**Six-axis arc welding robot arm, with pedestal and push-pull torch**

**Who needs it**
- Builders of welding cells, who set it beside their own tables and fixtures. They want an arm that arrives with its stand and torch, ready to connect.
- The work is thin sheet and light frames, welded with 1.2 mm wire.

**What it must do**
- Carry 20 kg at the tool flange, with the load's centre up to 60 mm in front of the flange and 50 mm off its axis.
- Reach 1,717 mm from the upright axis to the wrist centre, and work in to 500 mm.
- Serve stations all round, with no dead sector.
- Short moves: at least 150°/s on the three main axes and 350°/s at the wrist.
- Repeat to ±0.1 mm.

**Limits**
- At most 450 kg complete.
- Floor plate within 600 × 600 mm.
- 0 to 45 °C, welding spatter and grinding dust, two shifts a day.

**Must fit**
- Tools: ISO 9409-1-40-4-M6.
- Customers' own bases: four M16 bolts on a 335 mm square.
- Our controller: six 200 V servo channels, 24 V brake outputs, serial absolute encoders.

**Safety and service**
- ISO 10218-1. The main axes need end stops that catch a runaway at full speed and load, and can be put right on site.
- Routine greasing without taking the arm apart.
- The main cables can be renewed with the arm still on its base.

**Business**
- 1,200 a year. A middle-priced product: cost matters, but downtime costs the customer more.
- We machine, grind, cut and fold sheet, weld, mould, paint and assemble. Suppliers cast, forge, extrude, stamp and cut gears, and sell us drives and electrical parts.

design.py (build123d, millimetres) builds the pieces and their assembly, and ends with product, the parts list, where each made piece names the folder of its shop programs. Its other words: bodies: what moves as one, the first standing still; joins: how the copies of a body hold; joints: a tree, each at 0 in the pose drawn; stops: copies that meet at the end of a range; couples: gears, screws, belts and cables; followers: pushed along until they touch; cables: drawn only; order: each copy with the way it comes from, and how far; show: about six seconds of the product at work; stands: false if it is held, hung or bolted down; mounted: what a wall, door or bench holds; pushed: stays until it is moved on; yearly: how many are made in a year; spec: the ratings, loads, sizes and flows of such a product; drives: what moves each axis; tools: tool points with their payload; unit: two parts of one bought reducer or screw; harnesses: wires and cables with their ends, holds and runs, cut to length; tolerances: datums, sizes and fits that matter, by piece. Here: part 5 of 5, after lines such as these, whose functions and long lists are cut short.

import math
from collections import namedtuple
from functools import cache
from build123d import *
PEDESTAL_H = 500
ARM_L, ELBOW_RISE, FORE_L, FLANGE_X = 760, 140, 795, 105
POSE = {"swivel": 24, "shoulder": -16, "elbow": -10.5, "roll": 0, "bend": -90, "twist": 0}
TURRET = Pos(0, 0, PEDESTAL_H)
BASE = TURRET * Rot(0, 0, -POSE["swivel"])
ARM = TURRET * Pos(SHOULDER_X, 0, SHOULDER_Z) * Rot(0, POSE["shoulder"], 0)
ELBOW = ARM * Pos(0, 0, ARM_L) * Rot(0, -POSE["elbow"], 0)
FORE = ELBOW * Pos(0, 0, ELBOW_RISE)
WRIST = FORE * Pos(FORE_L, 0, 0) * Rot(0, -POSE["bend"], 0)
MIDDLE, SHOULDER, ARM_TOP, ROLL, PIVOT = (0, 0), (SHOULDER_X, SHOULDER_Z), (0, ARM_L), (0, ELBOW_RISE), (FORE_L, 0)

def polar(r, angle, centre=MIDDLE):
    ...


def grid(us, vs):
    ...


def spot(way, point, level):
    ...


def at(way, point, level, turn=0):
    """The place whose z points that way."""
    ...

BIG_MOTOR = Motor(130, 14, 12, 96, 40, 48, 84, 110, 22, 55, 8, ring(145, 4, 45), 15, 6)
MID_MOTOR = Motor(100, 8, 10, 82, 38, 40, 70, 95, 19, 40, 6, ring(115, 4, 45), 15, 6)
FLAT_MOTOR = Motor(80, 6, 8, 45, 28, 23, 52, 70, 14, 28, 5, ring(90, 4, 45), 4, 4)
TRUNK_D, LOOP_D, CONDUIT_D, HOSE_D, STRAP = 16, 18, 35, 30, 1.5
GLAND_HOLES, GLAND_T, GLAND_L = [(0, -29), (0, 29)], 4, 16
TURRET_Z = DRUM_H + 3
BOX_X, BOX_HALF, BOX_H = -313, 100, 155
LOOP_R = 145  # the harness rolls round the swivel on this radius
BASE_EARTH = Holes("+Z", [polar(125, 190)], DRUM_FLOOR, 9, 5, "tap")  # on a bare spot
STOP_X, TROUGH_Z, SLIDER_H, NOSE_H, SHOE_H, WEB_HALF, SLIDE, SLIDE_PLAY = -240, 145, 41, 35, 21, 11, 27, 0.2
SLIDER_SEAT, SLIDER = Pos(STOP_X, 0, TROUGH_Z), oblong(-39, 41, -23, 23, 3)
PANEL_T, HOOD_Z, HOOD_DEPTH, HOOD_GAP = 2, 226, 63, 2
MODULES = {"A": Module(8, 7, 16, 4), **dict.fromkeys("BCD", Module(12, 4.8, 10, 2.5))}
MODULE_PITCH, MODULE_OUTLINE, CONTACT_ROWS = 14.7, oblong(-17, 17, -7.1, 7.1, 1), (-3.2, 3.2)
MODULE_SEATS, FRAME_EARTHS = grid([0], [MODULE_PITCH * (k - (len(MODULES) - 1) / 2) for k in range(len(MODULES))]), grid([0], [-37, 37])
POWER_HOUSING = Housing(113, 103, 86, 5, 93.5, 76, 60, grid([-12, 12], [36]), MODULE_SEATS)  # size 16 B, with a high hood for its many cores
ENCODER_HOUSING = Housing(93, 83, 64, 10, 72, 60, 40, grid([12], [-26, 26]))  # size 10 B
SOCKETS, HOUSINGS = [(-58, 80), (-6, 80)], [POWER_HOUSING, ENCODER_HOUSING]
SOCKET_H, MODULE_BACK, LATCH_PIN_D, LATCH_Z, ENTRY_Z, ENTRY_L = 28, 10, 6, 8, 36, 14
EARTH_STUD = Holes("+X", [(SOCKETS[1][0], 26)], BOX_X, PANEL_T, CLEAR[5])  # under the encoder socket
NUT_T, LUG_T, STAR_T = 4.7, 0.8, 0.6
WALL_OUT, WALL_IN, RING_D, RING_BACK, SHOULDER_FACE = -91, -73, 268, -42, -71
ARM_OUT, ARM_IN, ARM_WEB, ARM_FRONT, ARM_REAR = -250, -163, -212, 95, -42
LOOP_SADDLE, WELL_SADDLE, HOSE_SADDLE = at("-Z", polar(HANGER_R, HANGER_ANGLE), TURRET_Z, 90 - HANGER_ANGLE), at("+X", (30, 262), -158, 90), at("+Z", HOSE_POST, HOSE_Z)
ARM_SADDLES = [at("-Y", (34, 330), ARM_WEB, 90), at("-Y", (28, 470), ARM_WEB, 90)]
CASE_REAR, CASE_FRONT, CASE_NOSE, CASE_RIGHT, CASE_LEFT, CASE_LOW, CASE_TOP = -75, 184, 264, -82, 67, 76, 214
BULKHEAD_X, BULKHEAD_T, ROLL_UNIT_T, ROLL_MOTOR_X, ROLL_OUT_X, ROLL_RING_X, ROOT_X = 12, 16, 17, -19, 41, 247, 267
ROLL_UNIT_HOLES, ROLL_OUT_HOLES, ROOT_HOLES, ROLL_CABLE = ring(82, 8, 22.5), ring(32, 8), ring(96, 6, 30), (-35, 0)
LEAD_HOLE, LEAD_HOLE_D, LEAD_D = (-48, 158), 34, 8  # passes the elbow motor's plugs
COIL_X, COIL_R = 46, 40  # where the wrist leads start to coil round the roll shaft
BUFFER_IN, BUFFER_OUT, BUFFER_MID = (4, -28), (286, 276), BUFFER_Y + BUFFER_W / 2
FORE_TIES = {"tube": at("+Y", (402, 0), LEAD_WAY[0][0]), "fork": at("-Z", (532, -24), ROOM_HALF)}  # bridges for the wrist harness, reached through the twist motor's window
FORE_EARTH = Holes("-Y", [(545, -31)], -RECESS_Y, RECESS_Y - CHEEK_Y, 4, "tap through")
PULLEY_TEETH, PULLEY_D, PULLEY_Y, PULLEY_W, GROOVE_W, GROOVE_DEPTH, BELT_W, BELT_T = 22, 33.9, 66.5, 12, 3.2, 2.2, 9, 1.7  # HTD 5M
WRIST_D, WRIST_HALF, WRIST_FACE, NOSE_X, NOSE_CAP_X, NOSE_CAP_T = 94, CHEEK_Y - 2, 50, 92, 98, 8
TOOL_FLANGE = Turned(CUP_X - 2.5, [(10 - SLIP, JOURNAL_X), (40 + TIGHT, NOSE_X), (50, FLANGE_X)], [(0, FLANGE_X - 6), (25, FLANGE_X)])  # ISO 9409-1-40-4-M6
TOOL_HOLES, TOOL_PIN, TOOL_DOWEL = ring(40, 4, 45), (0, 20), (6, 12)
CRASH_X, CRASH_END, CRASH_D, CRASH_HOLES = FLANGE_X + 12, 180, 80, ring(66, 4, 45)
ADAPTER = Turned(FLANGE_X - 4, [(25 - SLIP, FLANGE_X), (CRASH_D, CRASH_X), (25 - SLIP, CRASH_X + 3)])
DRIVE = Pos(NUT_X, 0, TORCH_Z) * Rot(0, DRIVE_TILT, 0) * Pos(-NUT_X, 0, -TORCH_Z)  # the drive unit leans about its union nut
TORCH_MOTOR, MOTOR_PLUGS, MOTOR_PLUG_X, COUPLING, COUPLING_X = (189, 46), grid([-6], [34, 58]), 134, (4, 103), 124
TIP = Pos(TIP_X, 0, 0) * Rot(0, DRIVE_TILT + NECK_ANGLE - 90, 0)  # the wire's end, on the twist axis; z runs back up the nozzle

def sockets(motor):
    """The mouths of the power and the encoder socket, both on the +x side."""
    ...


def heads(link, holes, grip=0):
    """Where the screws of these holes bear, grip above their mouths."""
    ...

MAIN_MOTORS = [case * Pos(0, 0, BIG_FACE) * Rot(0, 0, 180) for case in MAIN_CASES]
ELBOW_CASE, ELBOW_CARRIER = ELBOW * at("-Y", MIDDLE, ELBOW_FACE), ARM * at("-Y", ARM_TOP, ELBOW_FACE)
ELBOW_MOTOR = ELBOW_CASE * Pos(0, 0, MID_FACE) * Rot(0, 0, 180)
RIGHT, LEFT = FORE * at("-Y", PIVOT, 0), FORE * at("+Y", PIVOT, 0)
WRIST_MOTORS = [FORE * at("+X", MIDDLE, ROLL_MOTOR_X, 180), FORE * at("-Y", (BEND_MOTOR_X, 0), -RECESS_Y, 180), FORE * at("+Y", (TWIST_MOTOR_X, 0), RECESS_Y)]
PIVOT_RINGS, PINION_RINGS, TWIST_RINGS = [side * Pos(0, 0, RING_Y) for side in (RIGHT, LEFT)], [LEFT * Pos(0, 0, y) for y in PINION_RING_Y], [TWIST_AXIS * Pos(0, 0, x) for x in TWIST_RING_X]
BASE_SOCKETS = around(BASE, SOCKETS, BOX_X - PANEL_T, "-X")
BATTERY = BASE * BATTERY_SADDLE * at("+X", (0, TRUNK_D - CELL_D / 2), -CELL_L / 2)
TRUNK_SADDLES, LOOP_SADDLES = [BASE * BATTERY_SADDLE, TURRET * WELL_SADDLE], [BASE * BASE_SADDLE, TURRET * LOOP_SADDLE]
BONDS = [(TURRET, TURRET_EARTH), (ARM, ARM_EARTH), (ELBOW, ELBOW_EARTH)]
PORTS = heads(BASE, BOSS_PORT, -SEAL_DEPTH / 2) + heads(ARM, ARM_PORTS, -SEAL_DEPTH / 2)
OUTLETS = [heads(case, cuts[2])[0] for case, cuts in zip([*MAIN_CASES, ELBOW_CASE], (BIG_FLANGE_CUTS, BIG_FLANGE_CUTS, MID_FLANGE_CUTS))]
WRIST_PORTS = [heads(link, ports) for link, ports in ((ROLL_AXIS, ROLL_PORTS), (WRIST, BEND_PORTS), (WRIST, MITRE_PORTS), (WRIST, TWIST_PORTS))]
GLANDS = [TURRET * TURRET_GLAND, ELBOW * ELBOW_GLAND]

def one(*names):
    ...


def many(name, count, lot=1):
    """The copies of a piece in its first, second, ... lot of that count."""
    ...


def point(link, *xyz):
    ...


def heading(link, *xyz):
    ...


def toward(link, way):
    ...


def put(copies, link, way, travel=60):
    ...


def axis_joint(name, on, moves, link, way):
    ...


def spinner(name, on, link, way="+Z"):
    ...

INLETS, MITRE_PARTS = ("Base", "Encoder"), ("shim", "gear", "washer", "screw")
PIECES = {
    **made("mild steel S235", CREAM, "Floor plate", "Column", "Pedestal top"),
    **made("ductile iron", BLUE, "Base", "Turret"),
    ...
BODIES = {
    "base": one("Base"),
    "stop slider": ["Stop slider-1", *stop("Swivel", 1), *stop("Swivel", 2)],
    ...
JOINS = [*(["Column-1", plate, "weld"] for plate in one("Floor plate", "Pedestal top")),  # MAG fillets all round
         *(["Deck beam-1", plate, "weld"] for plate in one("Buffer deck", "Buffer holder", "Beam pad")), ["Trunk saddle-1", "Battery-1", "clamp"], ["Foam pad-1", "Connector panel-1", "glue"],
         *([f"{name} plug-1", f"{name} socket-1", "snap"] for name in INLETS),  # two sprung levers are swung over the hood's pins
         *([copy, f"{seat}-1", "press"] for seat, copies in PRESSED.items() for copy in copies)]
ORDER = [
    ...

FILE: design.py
    put(one("Torch drive", "Torch motor", "Torch head"), WRIST * DRIVE, "+Z"), put(many("Torch screw", 4), WRIST * DRIVE, "-Z"),
    put(one("Torch neck", "Nozzle stock", "Union nut"), WRIST * DRIVE, "+X"), put("Contact tip-1", WRIST * TIP, "-Z"), put("Gas nozzle-1", WRIST * TIP, "-Z", 90),
]

# ================================================================ wiring
AXES = "SLURBT"  # swivel, lower arm, upper arm, roll, bend, twist
INLET_PINS = ["+5V_IN"] * 2 + [f"{axis}_D+" for axis in AXES] + ["FG"] + ["GND"] * 2 + [f"{axis}_D-" for axis in AXES] + ["FG"]  # FG: frame ground, for the screens


def encoder_pins(axis):
    """An encoder's nets and their pins on the board: three columns of J2 or J3."""
    k = AXES.index(axis)
    first, row = 3 * (k % 3) + 1, 10 + k // 3
    return {"+5V": first, "GND": first + row, "VBAT": first + 1, f"{axis}_D+": first + 2, f"{axis}_D-": first + 2 + row, "FG": first + 1 + row}


def end(copy, by, place, **more):
    return {"on": copy, "by": by, "at": point(place, 0, 0, 0), "out": toward(place, "+Z"), "row": toward(place, "+X"), **more}


def hold(link, xyz, along, **more):
    return {"at": point(link, *xyz), "along": heading(link, *along), **more}


def saddle(copy, seat, d):
    return hold(seat, (0, 0, d / 2), (1, 0, 0), by=copy)


def via(link, *points):
    return [point(link, *p) for p in points]


def braided(*way):
    return {"via": list(way), "cover": "braid"}


def sleeved(*way):
    return {"via": list(way), "cover": "sleeve"}


def signal_insert():
    """The contacts behind the encoder socket."""
    place = BASE_SOCKETS[1] * at("-Z", MIDDLE, -ENCODER_HOUSING.back)
    return end("Encoder socket-1", "spring", place, pins={str(n + 1): point(place, 4.5 * (n % 6 - 2.5), 6 * (n // 6 - 3), 0) for n in range(len(INLET_PINS))})


def module_end(module, seat):
    """A module of the power socket."""
    place, columns = BASE_SOCKETS[0] * at("-Z", seat, -MODULE_BACK), module.contacts // 2
    contacts = grid(CONTACT_ROWS, [module.pitch * (k - (columns - 1) / 2) for k in range(columns)])
    return end("Base socket-1", "spring", place, amps=module.amps, mm2=module.mm2, pins={str(n): point(place, u, v, 0) for n, (v, u) in enumerate(contacts, 1)})


def frame_earth(k):
    """The earth terminal at the upper or lower end of the power socket's frame."""
    return end("Base socket-1", "ferrule", BASE_SOCKETS[0] * at("-Z", FRAME_EARTHS[k], -POWER_HOUSING.back))


def power_contacts(axis):
    """A motor's U, V, W, earth and brake pair in the power socket."""
    k = AXES.index(axis)
    if axis in "SL":
        motor = [f"module A.{4 * k + n}" for n in (1, 2, 3, 4)]
    else:
        motor = [*(f"module B.{3 * (k - 2) + n}" for n in (1, 2, 3)), f"module C.{k - 1}"]
    return motor + [f"module D.{2 * k + n}" for n in (1, 2)]


def motor_ends(axis):
    name, k, motor, place, plug, way, _, _ = MOTORS[axis]
    more = {"exit": toward(place, way), "row": toward(place, "+Z")} if way else {}
    return {f"{axis} {role}": end(f"{name} motor {part}-{k}", by, place * at("+X", (0, z), x), keyed=f"{axis} {role} sleeve and coding", **more)
            for role, part, by, (x, _, z) in zip(("power", "encoder"), ("brake", "encoder"), plug, sockets(motor))}


def motor_wires(axis, start=None, finish=None):
    """From the base's socket or the wrist's plug pair, to that pair or the motor."""
    gauge, amps = MOTORS[axis][-2:]
    leads = [(f"{axis}_U", gauge, "red", amps), (f"{axis}_V", gauge, "white", amps), (f"{axis}_W", gauge, "blue", amps), ("PE", gauge, "green-yellow", 0),
             (f"{axis}_BRAKE+", 26, "yellow", 0.4), (f"{axis}_BRAKE-", 26, "black", 0.4)]
    in_pair = 6 * (axis == "T")
    return [[net, f"{start}.{in_pair + pin}" if start else power_contacts(axis)[pin - 1], f"{finish}.{in_pair + pin}" if finish else f"{axis} power.{pin}", f"AWG{size} PTFE {colour}", load]
            for pin, (net, size, colour, load) in enumerate(leads, 1)]


def earth_wire(start, finish, gauge):
    return ["PE", start, finish, f"AWG{gauge} PTFE green-yellow"]


def lug(copy, link, tap, out, lift=0):
    return {**end(copy, f"ring M{int(tap.d)}", heads(link, tap, lift)[0]), "out": toward(link, out), "row": toward(link, tap.way)}


def encoder_cable(axis, start=None, finish=None):
    """From the board or the wrist's plug pair, to that pair or the encoder. The screen's drain wire has a pin in each plug."""
    in_pair = 6 * (axis == "T")
    cores = [[net, str(in_pair + k if start else pin), str(in_pair + k if finish else k), colour, 0.13]
             for k, ((net, pin), colour) in enumerate(zip(encoder_pins(axis).items(), ("red", "black", "orange", "blue", "white", "green")), 1)]
    return {"kind": "6x0.14 screened robot cable, twisted, one core its drain wire", "d": 3.8, "from": start or ("J2" if axis in AXES[:3] else "J3"), "to": finish or f"{axis} encoder", "cores": cores}

def wrist_plugs(way, other):
    """One half of the two plug pairs behind the elbow's hatch."""
    return {name: {"by": by, "body": "elbow housing", "at": point(ELBOW, 12, y, z), "out": toward(ELBOW, way), "row": toward(ELBOW, "+Z"), "mates": f"{other}.{name}"}
            for name, by, y, z in (("wrist power", "Micro-Fit 2x7", -68, 170), ("wrist encoders", "Micro-Fit 2x6", -60, 129))}


def board_end(reference):
    return {reference: {"board": "Encoder board-1", "ref": reference}}


def floor_cable(k, name, kind, d, length):
    """From a base plug down the pedestal, and on to the controller."""
    x, (y, z) = BOX_X - PANEL_T - SOCKET_H - ENTRY_Z, SOCKETS[k - 1]
    z -= HOUSINGS[k - 1].hood / 2 + ENTRY_L
    return {"name": name, "ends": {"plug": end(f"{INLETS[k - 1]} socket-1", "heavy-duty", BASE * at("-Z", (x, y), z), drawn=f"{INLETS[k - 1]} plug-1"),
                                   "floor": {"by": "open", "at": point(BASE, x - 220, y, d / 2 - PEDESTAL_H), "out": toward(BASE, "+X")}},
            "runs": [["plug", length, *via(BASE, (x, y, -330), (x - 45, y, -455)), "floor"]], "cables": [{"kind": kind, "d": d, "from": "plug", "to": "floor"}]}


def torch_lead(name, copy, unit, start, length, way, sleeve, kind):
    """A tail of the hose pack, from a unit on the torch into the grey sleeve."""
    return {"name": name, "ends": {"unit": end(copy, "lead", unit * start), "pack": {"by": "open", "body": "flange", "at": point(unit, *sleeve), "out": heading(unit, 0.4, 0, -1)}},
            "runs": [["unit", length, *via(unit, *way), "pack"]], "cables": [{"kind": kind, "d": 4, "from": "unit", "to": "pack"}]}


MOTORS = {"S": ("Main", 1, BIG_MOTOR, MAIN_MOTORS[0], ("M23 6", "M12 8"), "+Y", 14, 11), "L": ("Main", 2, BIG_MOTOR, MAIN_MOTORS[1], ("M23 6", "M12 8"), "+Y", 14, 11),
          "U": ("Elbow", 1, MID_MOTOR, ELBOW_MOTOR, ("M17 6", "M12 8"), "-Y", 18, 6),
          **{axis: ("Wrist", k, FLAT_MOTOR, place, ("Micro-Fit 2x3", "JST PA 6"), None, 22, 2) for k, (axis, place) in enumerate(zip(AXES[3:], WRIST_MOTORS), 1)}}
ROLLING_LOOP = [*via(BASE, *((*polar(LOOP_R, angle), z) for angle, z in ((130, 36), (100, 37), (70, 37), (40, 37), (15, 41), (-2, 70), (-5, 105), (-2, 135), (15, 163), (40, 168), (70, 168), (100, 168), (130, 169), (155, 171))))]
ROLL_COIL = via(FORE, *((COIL_X + 6 * k, *polar(COIL_R, 90 - 45 * k)) for k in range(1, 30)))  # 3.75 turns, which stay slack on the sleeve over the whole roll

# Supply, all from the controller's cabinet, which is left out; its two-channel stop circuit opens the servo contactors and drops the brakes.
#   200 V three-phase, 2 kVA on average: six amplifier channels -> Base socket-1 -> U, V and W of each motor (module A: S and L 11 A; module B: U 6 A, R, B and T 2 A; three times that at peak, for 3 s at most).
#   24 V, 2.4 A: six brake outputs -> Base socket-1, module D -> a pair to each spring-applied brake (0.4 A).
#   5 V, 0.8 A: servo board -> Encoder socket-1 -> J1 and the 1.5 A fuse -> J2 (S, L, U) and J3 (R, B, T) -> one screened cable to each encoder, with its data pair.
#   3.6 V: Battery-1 -> BT1 and a diode -> the same cables; it keeps the encoders' turn counts.
#   Screens: each encoder's frame -> drain wire -> J2 or J3 -> the board's mounting pads on the earthed panel, and J1 -> Encoder socket-1 -> the controller's frame ground.
#   Earth: the frame of Base socket-1 -> a stud on the panel, and the base; modules A and C -> each motor's frame, and a lead of its own to turret, lower arm, elbow housing and forearm.
HARNESSES = [
    # The arm's harness goes into the base first, and is led on through each link as that is fitted; its saddles, split glands and slit grommets close round it afterwards.
    {"name": "Arm", "after": "Liner screw-1",
     "ends": {**{f"module {name}": module_end(module, seat) for (name, module), seat in zip(MODULES.items(), MODULE_SEATS)},
              "frame earth": frame_earth(0), "base earth": lug("Base earth screw-1", BASE, BASE_EARTH, "-X"),
              **{f"{name} earth": lug(f"Bond screw-{k}", *BONDS[k - 1], out) for k, (name, out) in enumerate((("turret", "-Y"), ("arm", "-Z"), ("elbow", "+X")), 1)},
              **board_end("J2"), **board_end("J3"), **wrist_plugs("+X", "Wrist"), **{name: plug for axis in AXES[:4] for name, plug in motor_ends(axis).items()}},
     "holds": {"power": hold(BASE, (-256, -48, 76), (1, 0.8, -0.3)), "box": hold(BASE, (-205, 0, 55), (1, 0, -0.2)),
               "base": saddle("Loop saddle-1", LOOP_SADDLES[0], LOOP_D), "loop": saddle("Loop saddle-2", LOOP_SADDLES[1], LOOP_D),
               "well": saddle("Trunk saddle-2", TRUNK_SADDLES[1], TRUNK_D), "turret": hold(TURRET, (-150, 30, 295), (0, 0, 1)), "shoulder": hold(TURRET, (-5, 100, 372), (1, 0, 0.5)),
               "post": hold(TURRET, (-86, 95, 345), (1, 0, 0), tie="Turret-1"),
               **{name: hold(place, (0, 0, GLAND_L / 2), (0, 0, 1), by=f"Conduit gland-{k}") for k, (name, place) in enumerate(zip(("hood", "wing"), GLANDS), 1)},
               **{name: saddle(f"Conduit saddle-{k}", ARM * seat, CONDUIT_D) for k, (name, seat) in enumerate(zip(("arm low", "arm high"), ARM_SADDLES), 1)},
               "bar": hold(ELBOW, (109, -67, 147), (1, 0, 0), tie="Elbow housing-1"), "elbow": hold(ELBOW, (73, -67, 147), (1, 0, 0)), "rear": hold(ELBOW, (-8, -64, 150), (1, 0, 0)),
               "grommet": hold(ELBOW, (LEAD_HOLE[0], CASE_LEFT - 4, LEAD_HOLE[1]), (0, 1, 0), by="Grommet-1"),
               "arm mid": hold(ARM, (33, ARM_WEB - CONDUIT_D / 2, 375), (0, 0, 1))},
     "runs": [*([f"module {name}", length, "power"] for name, length in zip(MODULES, (62, 55, 53, 58))), ["frame earth", 74, "power"],
              braided("power", 82, "box"), ["J2", 145, "box"], ["J3", 135, "box"],
              ["base earth", 145, *via(BASE, (-200, -30, 28), (-232, -32, 42), (-234, -8, 58)), "box"],
              braided("box", 130, *via(BASE, (-160, 22, 38)), "base"), {"via": ["base", 905, *ROLLING_LOOP, "loop"], "cover": "spiral"},
              braided("loop", 130, *via(TURRET, (-137, 54, 182), (-146, 34, 212)), "well", 33, "turret"),
              ["turret", 120, *via(TURRET, (-155, 15, 322), (-166, -18, 310), (-168, -15, 290)), "turret earth"], ["arm mid", 80, "arm earth"],
              sleeved("turret", 170, *via(TURRET, (-148, 50, 345), (-130, 82, 345)), "S power"), ["turret", 205, *via(TURRET, (-142, 45, 365), (-110, 78, 385)), "S encoder"],
              sleeved("turret", 135, *via(TURRET, (-148, 62, 322), (-125, 92, 338)), "post", 88, "shoulder", 135, "L power"), ["shoulder", 160, "L encoder"],
              sleeved("turret", 280, *via(TURRET, (-152, 5, 325), (-140, -32, 322), (-100, -45, 312), (-66, -56, 312), (-47, -82, 312)), "hood"),
              {"via": ["hood", 660, *via(TURRET, (18, -196, 322), (97, -245, 365), (150, -255, 445), (160, -245, 548), (138, -222, 665)), "arm low", 45, "arm mid", 95, "arm high",
                       595, *via(ELBOW, (55, -235, -215), (5, -245, -135), (-30, -250, -45), (-18, -250, 35), (40, -250, 88), (115, -230, 116)), "wing"], "cover": "conduit 26"},
              braided("wing", 165, *via(ELBOW, (184, -140, 128), (170, -98, 130), (140, -68, 142)), "bar", 36, "elbow", 82, "rear"),
              ["rear", 85, *via(ELBOW, (-55, -62, 150)), "R power"], ["rear", 125, *via(ELBOW, (-60, -60, 162), (-92, -58, 155)), "R encoder"],
              sleeved("rear", 175, *via(ELBOW, (-35, -52, 172), (-48, -10, 189), (-48, 30, 180)), "grommet", 195, *via(ELBOW, (-60, 100, 150), (-82, 88, 95)), "U power"),
              ["grommet", 200, *via(ELBOW, (-52, 108, 150), (-66, 116, 90)), "U encoder"],
              ["grommet", 140, *via(ELBOW, (-30, 96, 152), (5, 92, 135), (5, 74, 120)), "elbow earth"],
              ["elbow", 65, "wrist power"], ["elbow", 59, "wrist encoders"]],
     "wires": [earth_wire("frame earth.1", "base earth.1", 14),
               *(earth_wire(f"module C.{pin}", to, gauge) for pin, (to, gauge) in enumerate((("turret earth.1", 14), ("arm earth.1", 18), ("elbow earth.1", 18), ("wrist power.13", 18)), 7)),
               *(wire for axis in AXES for wire in motor_wires(axis, finish="wrist power" if axis in "BT" else None))],
     "cables": [encoder_cable(axis, finish="wrist encoders" if axis in "BT" else None) for axis in AXES]},
    # The wrist's harness is wound on the roll shaft and tested on the bench, and goes in and comes out with it.
    {"name": "Wrist", "after": "Cable sleeve-1",
     "ends": {**wrist_plugs("-X", "Arm"), "forearm earth": lug("Forearm bond screw-1", FORE, FORE_EARTH, "+Z"), **motor_ends("B"), **motor_ends("T")},
     "holds": {"hatch": hold(ELBOW, (-8, -60, 188), (1, 0, 0)),
               "rib": hold(FORE, (COIL_X, 0, COIL_R), (0.2, 1, 0), tie="Elbow housing-1"), "bush": hold(FORE, (ROOT_X - 8, *ROLL_CABLE), (1, 0, 0), by="Cable bush-1"),
               **{name: hold(FORE * seat, (0, 0, 14.7), (1, 0, 0), tie="Forearm-1") for name, seat in FORE_TIES.items()}},
     "runs": [["wrist power", 30, "hatch"], ["wrist encoders", 105, *via(ELBOW, (-36, -57, 157)), "hatch"],
              braided("hatch", 106, *via(ELBOW, (28, -58, 187), (42, -32, 183)), "rib", 1180, *ROLL_COIL, "bush", 148, "tube", 149, *via(FORE, (436, -33, 10), (460, -34, 31), (496, -34, 34)), "fork"),
              sleeved("fork", 75, *via(FORE, (558, -18, 16)), "T power"), ["fork", 148, *via(FORE, (568, -19, 35), (591, -30, 16), (568, -38, -5)), "T encoder"],
              sleeved("fork", 75, "B power"), ["fork", 105, *via(FORE, (560, 18, 14)), "B encoder"], sleeved("fork", 90, *via(FORE, (556, -34, 10)), "forearm earth")],
     "wires": [earth_wire("wrist power.13", "forearm earth.1", 18), *(wire for axis in "BT" for wire in motor_wires(axis, "wrist power"))],
     "cables": [encoder_cable(axis, "wrist encoders") for axis in "BT"]},
    {"name": "Panel earth", "after": "Earth nut-1", "ends": {"frame earth": frame_earth(1), "stud": lug("Earth screw-1", BASE, EARTH_STUD, "-Y", STAR_T + NUT_T)},
     "runs": [["frame earth", 65, "stud"]], "wires": [earth_wire("frame earth.1", "stud.1", 14)]},
    {"name": "Encoder inlet", "after": "Board screw-1", "ends": {"signal": signal_insert(), **board_end("J1")},
     "runs": [{"via": ["signal", 125, *via(BASE, (-272, 0, 95), (-268, 28, 122)), "J1"], "cover": "twisted"}],
     "wires": [[net, f"signal.{pin}", f"J1.{pin}", "AWG24 PTFE " + {"N": "red", "D": "black", "+": "blue", "-": "white", "G": "green"}[net[-1]], 0.4] for pin, net in enumerate(INLET_PINS, 1)]},
    {"name": "Battery lead", "after": "Battery nut-1", "ends": {"cell": end("Battery-1", "lead", BATTERY * at("-Z", MIDDLE, 0)), **board_end("BT1")},
     "runs": [{"via": ["cell", 100, *via(BASE, (-290, 10, 41), (-280, 35, 52)), "BT1"], "cover": "twisted"}],
     "wires": [["CELL", "cell.1", "BT1.1", "AWG24 red", 0.01], ["GND", "cell.2", "BT1.2", "AWG24 black", 0.01]]},
    floor_cable(1, "Power cable", "grey screened motor and brake cable", 20, 680), floor_cable(2, "Encoder cable", "grey screened encoder cable", 14, 690),
    torch_lead("Torch motor lead", "Torch motor-1", WRIST * DRIVE, at("-X", MOTOR_PLUGS[0], MOTOR_PLUG_X), 90, [(102, -4, 48)], (84, 6, 96), "black motor cable"),
    torch_lead("Torch encoder lead", "Torch motor-1", WRIST * DRIVE, at("-X", MOTOR_PLUGS[1], MOTOR_PLUG_X), 63, [(108, -5, 66)], (92, -2, 96), "black sensor cable"),
    torch_lead("Collision lead", "Collision box-1", WRIST, at("+Y", (136, 0), CRASH_D / 2), 172, [(132, 64, 16), (118, 54, 58), (102, 26, 98)], (90, 14, 130), "black switch cable"),
]
# The hose pack brings welding current, gas, water and the torch's leads from the welder; the wire runs in a liner of its own from the buffer to the feed rolls.
# Both belong to the welder, and hang so that they allow the welding moves, not the arm's whole travel. They are drawn, not laid
HOSES = [{"d": HOSE_D, "finish": "black rubber",
          "through": [["base", point(BASE, -480, 420, HOSE_D / 2 - PEDESTAL_H), toward(BASE, "+X")], ["turret", point(TURRET, -150, 290, 230)],
                      ["turret", point(TURRET * HOSE_SADDLE, 0, 0, HOSE_D / 2), toward(TURRET * HOSE_SADDLE, "+X")],
                      *(["turret", p] for p in via(TURRET, (137, 316, 331), (159, 446, 369), (181, 509, 490))),
                      *(["lower arm", p] for p in via(TURRET, (149, 517, 620), (81, 463, 765), (28, 321, 900), (-14, 201, 1048))),
                      ["elbow housing", point(ELBOW, *spot("Y", BUFFER_IN, BUFFER_MID)), toward(ELBOW, "+Z")]]},
         {"d": 6, "finish": "black plastic",  # the buffer's sensor lead, strapped to the hose
          "through": [["base", point(BASE, -480, 401, 3 - PEDESTAL_H), toward(BASE, "+X")], ["turret", point(TURRET, -160, 276, 240)],
                      ["turret", point(TURRET * HOSE_SADDLE, 0, 0, HOSE_D + 5), toward(TURRET * HOSE_SADDLE, "+X")],
                      *(["turret", p] for p in via(TURRET, (133, 316, 351), (133, 445, 391), (140, 507, 490))),
                      *(["lower arm", p] for p in via(TURRET, (127, 516, 613), (65, 462, 752), (12, 321, 888), (-32, 201, 1040))),
                      ["elbow housing", point(ELBOW, -14, BUFFER_MID, BUFFER_IN[1]), toward(ELBOW, "+Z")]]},
         {"d": HOSE_D, "finish": "black rubber",
          "through": [["elbow housing", point(ELBOW, *spot("Y", BUFFER_OUT, BUFFER_MID)), heading(ELBOW, 1, 0, -0.2)], ["forearm", point(FORE, 590, 150, -10)],
                      ["forearm", point(FORE, 760, 155, -15), toward(FORE, "+X")]]},
         {"d": 46, "finish": "grey fabric",
          "through": [["forearm", point(FORE, 760, 155, -15), toward(FORE, "+X")], ["forearm", point(FORE, 885, 215, 30)], ["wrist", point(FORE, 939, 149, 34)],
                      ["flange", point(FORE, 945, 28, -50)], ["flange", point(WRIST * DRIVE, COUPLING_X, *COUPLING), toward(WRIST * DRIVE, "+X")]]},
         {"d": 8, "finish": "black plastic",
          "through": [["elbow housing", point(ELBOW, BUFFER_OUT[0], BUFFER_MID + 10, 250), heading(ELBOW, 1, 0, -0.2)], *(["forearm", p] for p in via(FORE, (590, 185, 10), (780, 240, -15), (880, 305, 15))),
                      ["wrist", point(FORE, 955, 210, 35)], ["flange", point(FORE, 972, 52, -50)], ["flange", point(WRIST * DRIVE, 189, 12, 128), toward(WRIST * DRIVE, "+X")]]}]

APPROACH, LIFT_OFF = (-26.9, 59.2, -22.7, -27.6, 167.8, 6.3), (26.9, 59.2, -22.7, 27.6, 167.8, -6.3)
SEAM = [(-25.7, 65.8, -17.3, -26.2, 168.8, 5.5), (-13.5, 63.6, -23.7, -13.6, 172.1, 1.9), (0, 63, -25.9, 0, 173.4, 0), (13.5, 63.6, -23.7, 13.6, 172.1, -1.9), (25.7, 65.8, -17.3, 26.2, 168.8, -5.5)]


def go(angles, seconds, **more):
    return {"move": dict(zip(POSE, angles)), "seconds": seconds, **more}


product = {
    "name": "Six-axis arc welding robot, 20 kg, with CMT torch and pedestal",
    "yearly": 1200,
    "pieces": PIECES, "bodies": BODIES, "joins": JOINS, "order": ORDER,
    "joints": [axis_joint("swivel", "base", "turret", TURRET * Pos(0, 0, TURRET_Z), "+Z"), axis_joint("shoulder", "turret", "lower arm", ARM * Pos(0, SHOULDER_FACE, 0), "+Y"),
               axis_joint("elbow", "lower arm", "elbow housing", ELBOW_CASE, "+Z"), axis_joint("roll", "elbow housing", "forearm", FORE * Pos(ROLL_RING_X, 0, 0), "+X"),
               axis_joint("bend", "forearm", "wrist", WRIST, "-Y"), axis_joint("twist", "wrist", "flange", WRIST * Pos(NOSE_X, 0, 0), "+X"),
               spinner("swivel rotor", "turret", MAIN_MOTORS[0]), spinner("shoulder rotor", "turret", MAIN_MOTORS[1], "-Z"), spinner("elbow rotor", "elbow housing", ELBOW_MOTOR, "-Z"),
               spinner("roll rotor", "elbow housing", WRIST_MOTORS[0]), spinner("bend input", "forearm", RIGHT * Pos(0, 0, PULLEY_Y)), spinner("bend rotor", "forearm", WRIST_MOTORS[1]),
               spinner("twist input", "wrist", TWIST_RINGS[0]), spinner("twist pinion", "wrist", LEFT * Pos(0, 0, PULLEY_Y)), spinner("twist rotor", "forearm", WRIST_MOTORS[2]),
               {**spinner("stop slider", "base", BASE * SLIDER_SEAT * Pos(0, 0, SLIDER_H / 2), "+Y"), "type": "slide", "range": [-SLIDE, SLIDE]}],
    "followers": [{"joint": "stop slider", "between": one("Stop slider", "Turret"), "pushed": True}],
    "stops": [{"joint": "stop slider", "at": s * SLIDE, "between": [f"Swivel crush tube-{k}", "Base-1"]} for s, k in ((1, 1), (-1, 2))],
    "couples": [{"follows": "swivel rotor", "drive": "swivel", "ratio": 111, "between": one("Main input gear", "Main reducer carrier"), "unit": True},
                {"follows": "shoulder rotor", "drive": "shoulder", "ratio": 161, "between": ["Main input gear-2", "Main reducer carrier-2"], "unit": True},
                {"follows": "elbow rotor", "drive": "elbow", "ratio": 153, "between": one("Elbow input gear", "Elbow reducer carrier"), "unit": True},
                {"follows": "roll rotor", "drive": "roll", "ratio": -80, "between": one("Roll wave generator", "Roll flexspline"), "unit": True},
                {"follows": "bend input", "drive": "bend", "ratio": -80, "between": one("Bend wave generator", "Bend flexspline"), "unit": True},
                {"follows": "bend rotor", "drive": "bend input", "between": ["Motor pulley-1", "Pulley-1"], "belt": "Bend belt-1"},
                {"follows": "twist input", "drive": "twist", "ratio": -50, "between": one("Twist wave generator", "Twist flexspline"), "unit": True},
                {"follows": "twist pinion", "drive": "twist input", "ratio": -1, "between": many("Mitre gear", 2)},
                {"follows": "twist rotor", "drive": "twist pinion", "between": ["Motor pulley-2", "Pulley-2"], "belt": "Twist belt-1"}],
    # rated: the motor's torque x ratio x 0.8 (0.65 for the twist, behind belt and mitre pair); peak: the motor's or the reducer's limit.
    # Rated torque holds up to the motor's rated speed (swivel 81, shoulder 56 degrees a second); speed is the top speed of a short move, and the controller lowers it under load.
    "drives": [{"joint": joint, "by": [f"{name} motor stator-{k}", f"{name} motor rotor-{k}"], "rated": rated, "peak": peak, "speed": speed, "brake": True, **more}
               for joint, name, k, rated, peak, speed, more in (("swivel", "Main", 1, 730, 2000, 197, {}), ("shoulder", "Main", 2, 1060, 2690, 175, {}), ("elbow", "Elbow", 1, 410, 1020, 187, {}),
                                                                ("roll", "Wrist", 1, 40, 96, 400, {}), ("bend", "Wrist", 2, 40, 96, 400, {}), ("twist", "Wrist", 3, 20, 44, 600, {"with": "bend"}))],
    "tools": [{"on": "Tool flange-1", "at": point(WRIST, FLANGE_X, 0, 0), "payload_kg": 20}],
    # The tool flange's round dowel goes in together with the spigot, so both its holes are held close to face and register.
    "tolerances": {name: {"datums": [[20, 0, FLANGE_X], [d / 2, 0, FLANGE_X - 2]], "features": [{"at": [*TOOL_PIN, FLANGE_X + inward], "size": "H7", "position": 0.03}]}
                   for name, d, inward in (("Tool flange", TOOL_FLANGE.inside[1][0], -3), ("Torch adapter", ADAPTER.outside[0][0], 3))},
    "harnesses": HARNESSES, "cables": HOSES,
    "show": [go(APPROACH, 1.3), go(SEAM[0], 0.4), *(go(angles, 0.7, steady=True) for angles in SEAM[1:]), go(LIFT_OFF, 0.4), go([0] * 6, 1.3)],
    "stands": False, "mounted": one("Floor plate"),
    "spec": {"grams": 268000 + 118000 + 8000,
             "mates": [["Tool flange-1", "PCD 40"], ["Base-1", "holes 335"]],
             "flows": [{"of": "grease", "bar": 3, "in": point(port, 0, 0, -6), "out": point(outlet, 0, 0, -10), "bore": 3} for port, outlet in zip(PORTS, OUTLETS)]
                      + [{"of": "grease", "bar": 1, "in": point(port, 0, 0, -7), "out": point(outlet, 0, 0, -7), "bore": 1} for port, outlet in WRIST_PORTS]},
}
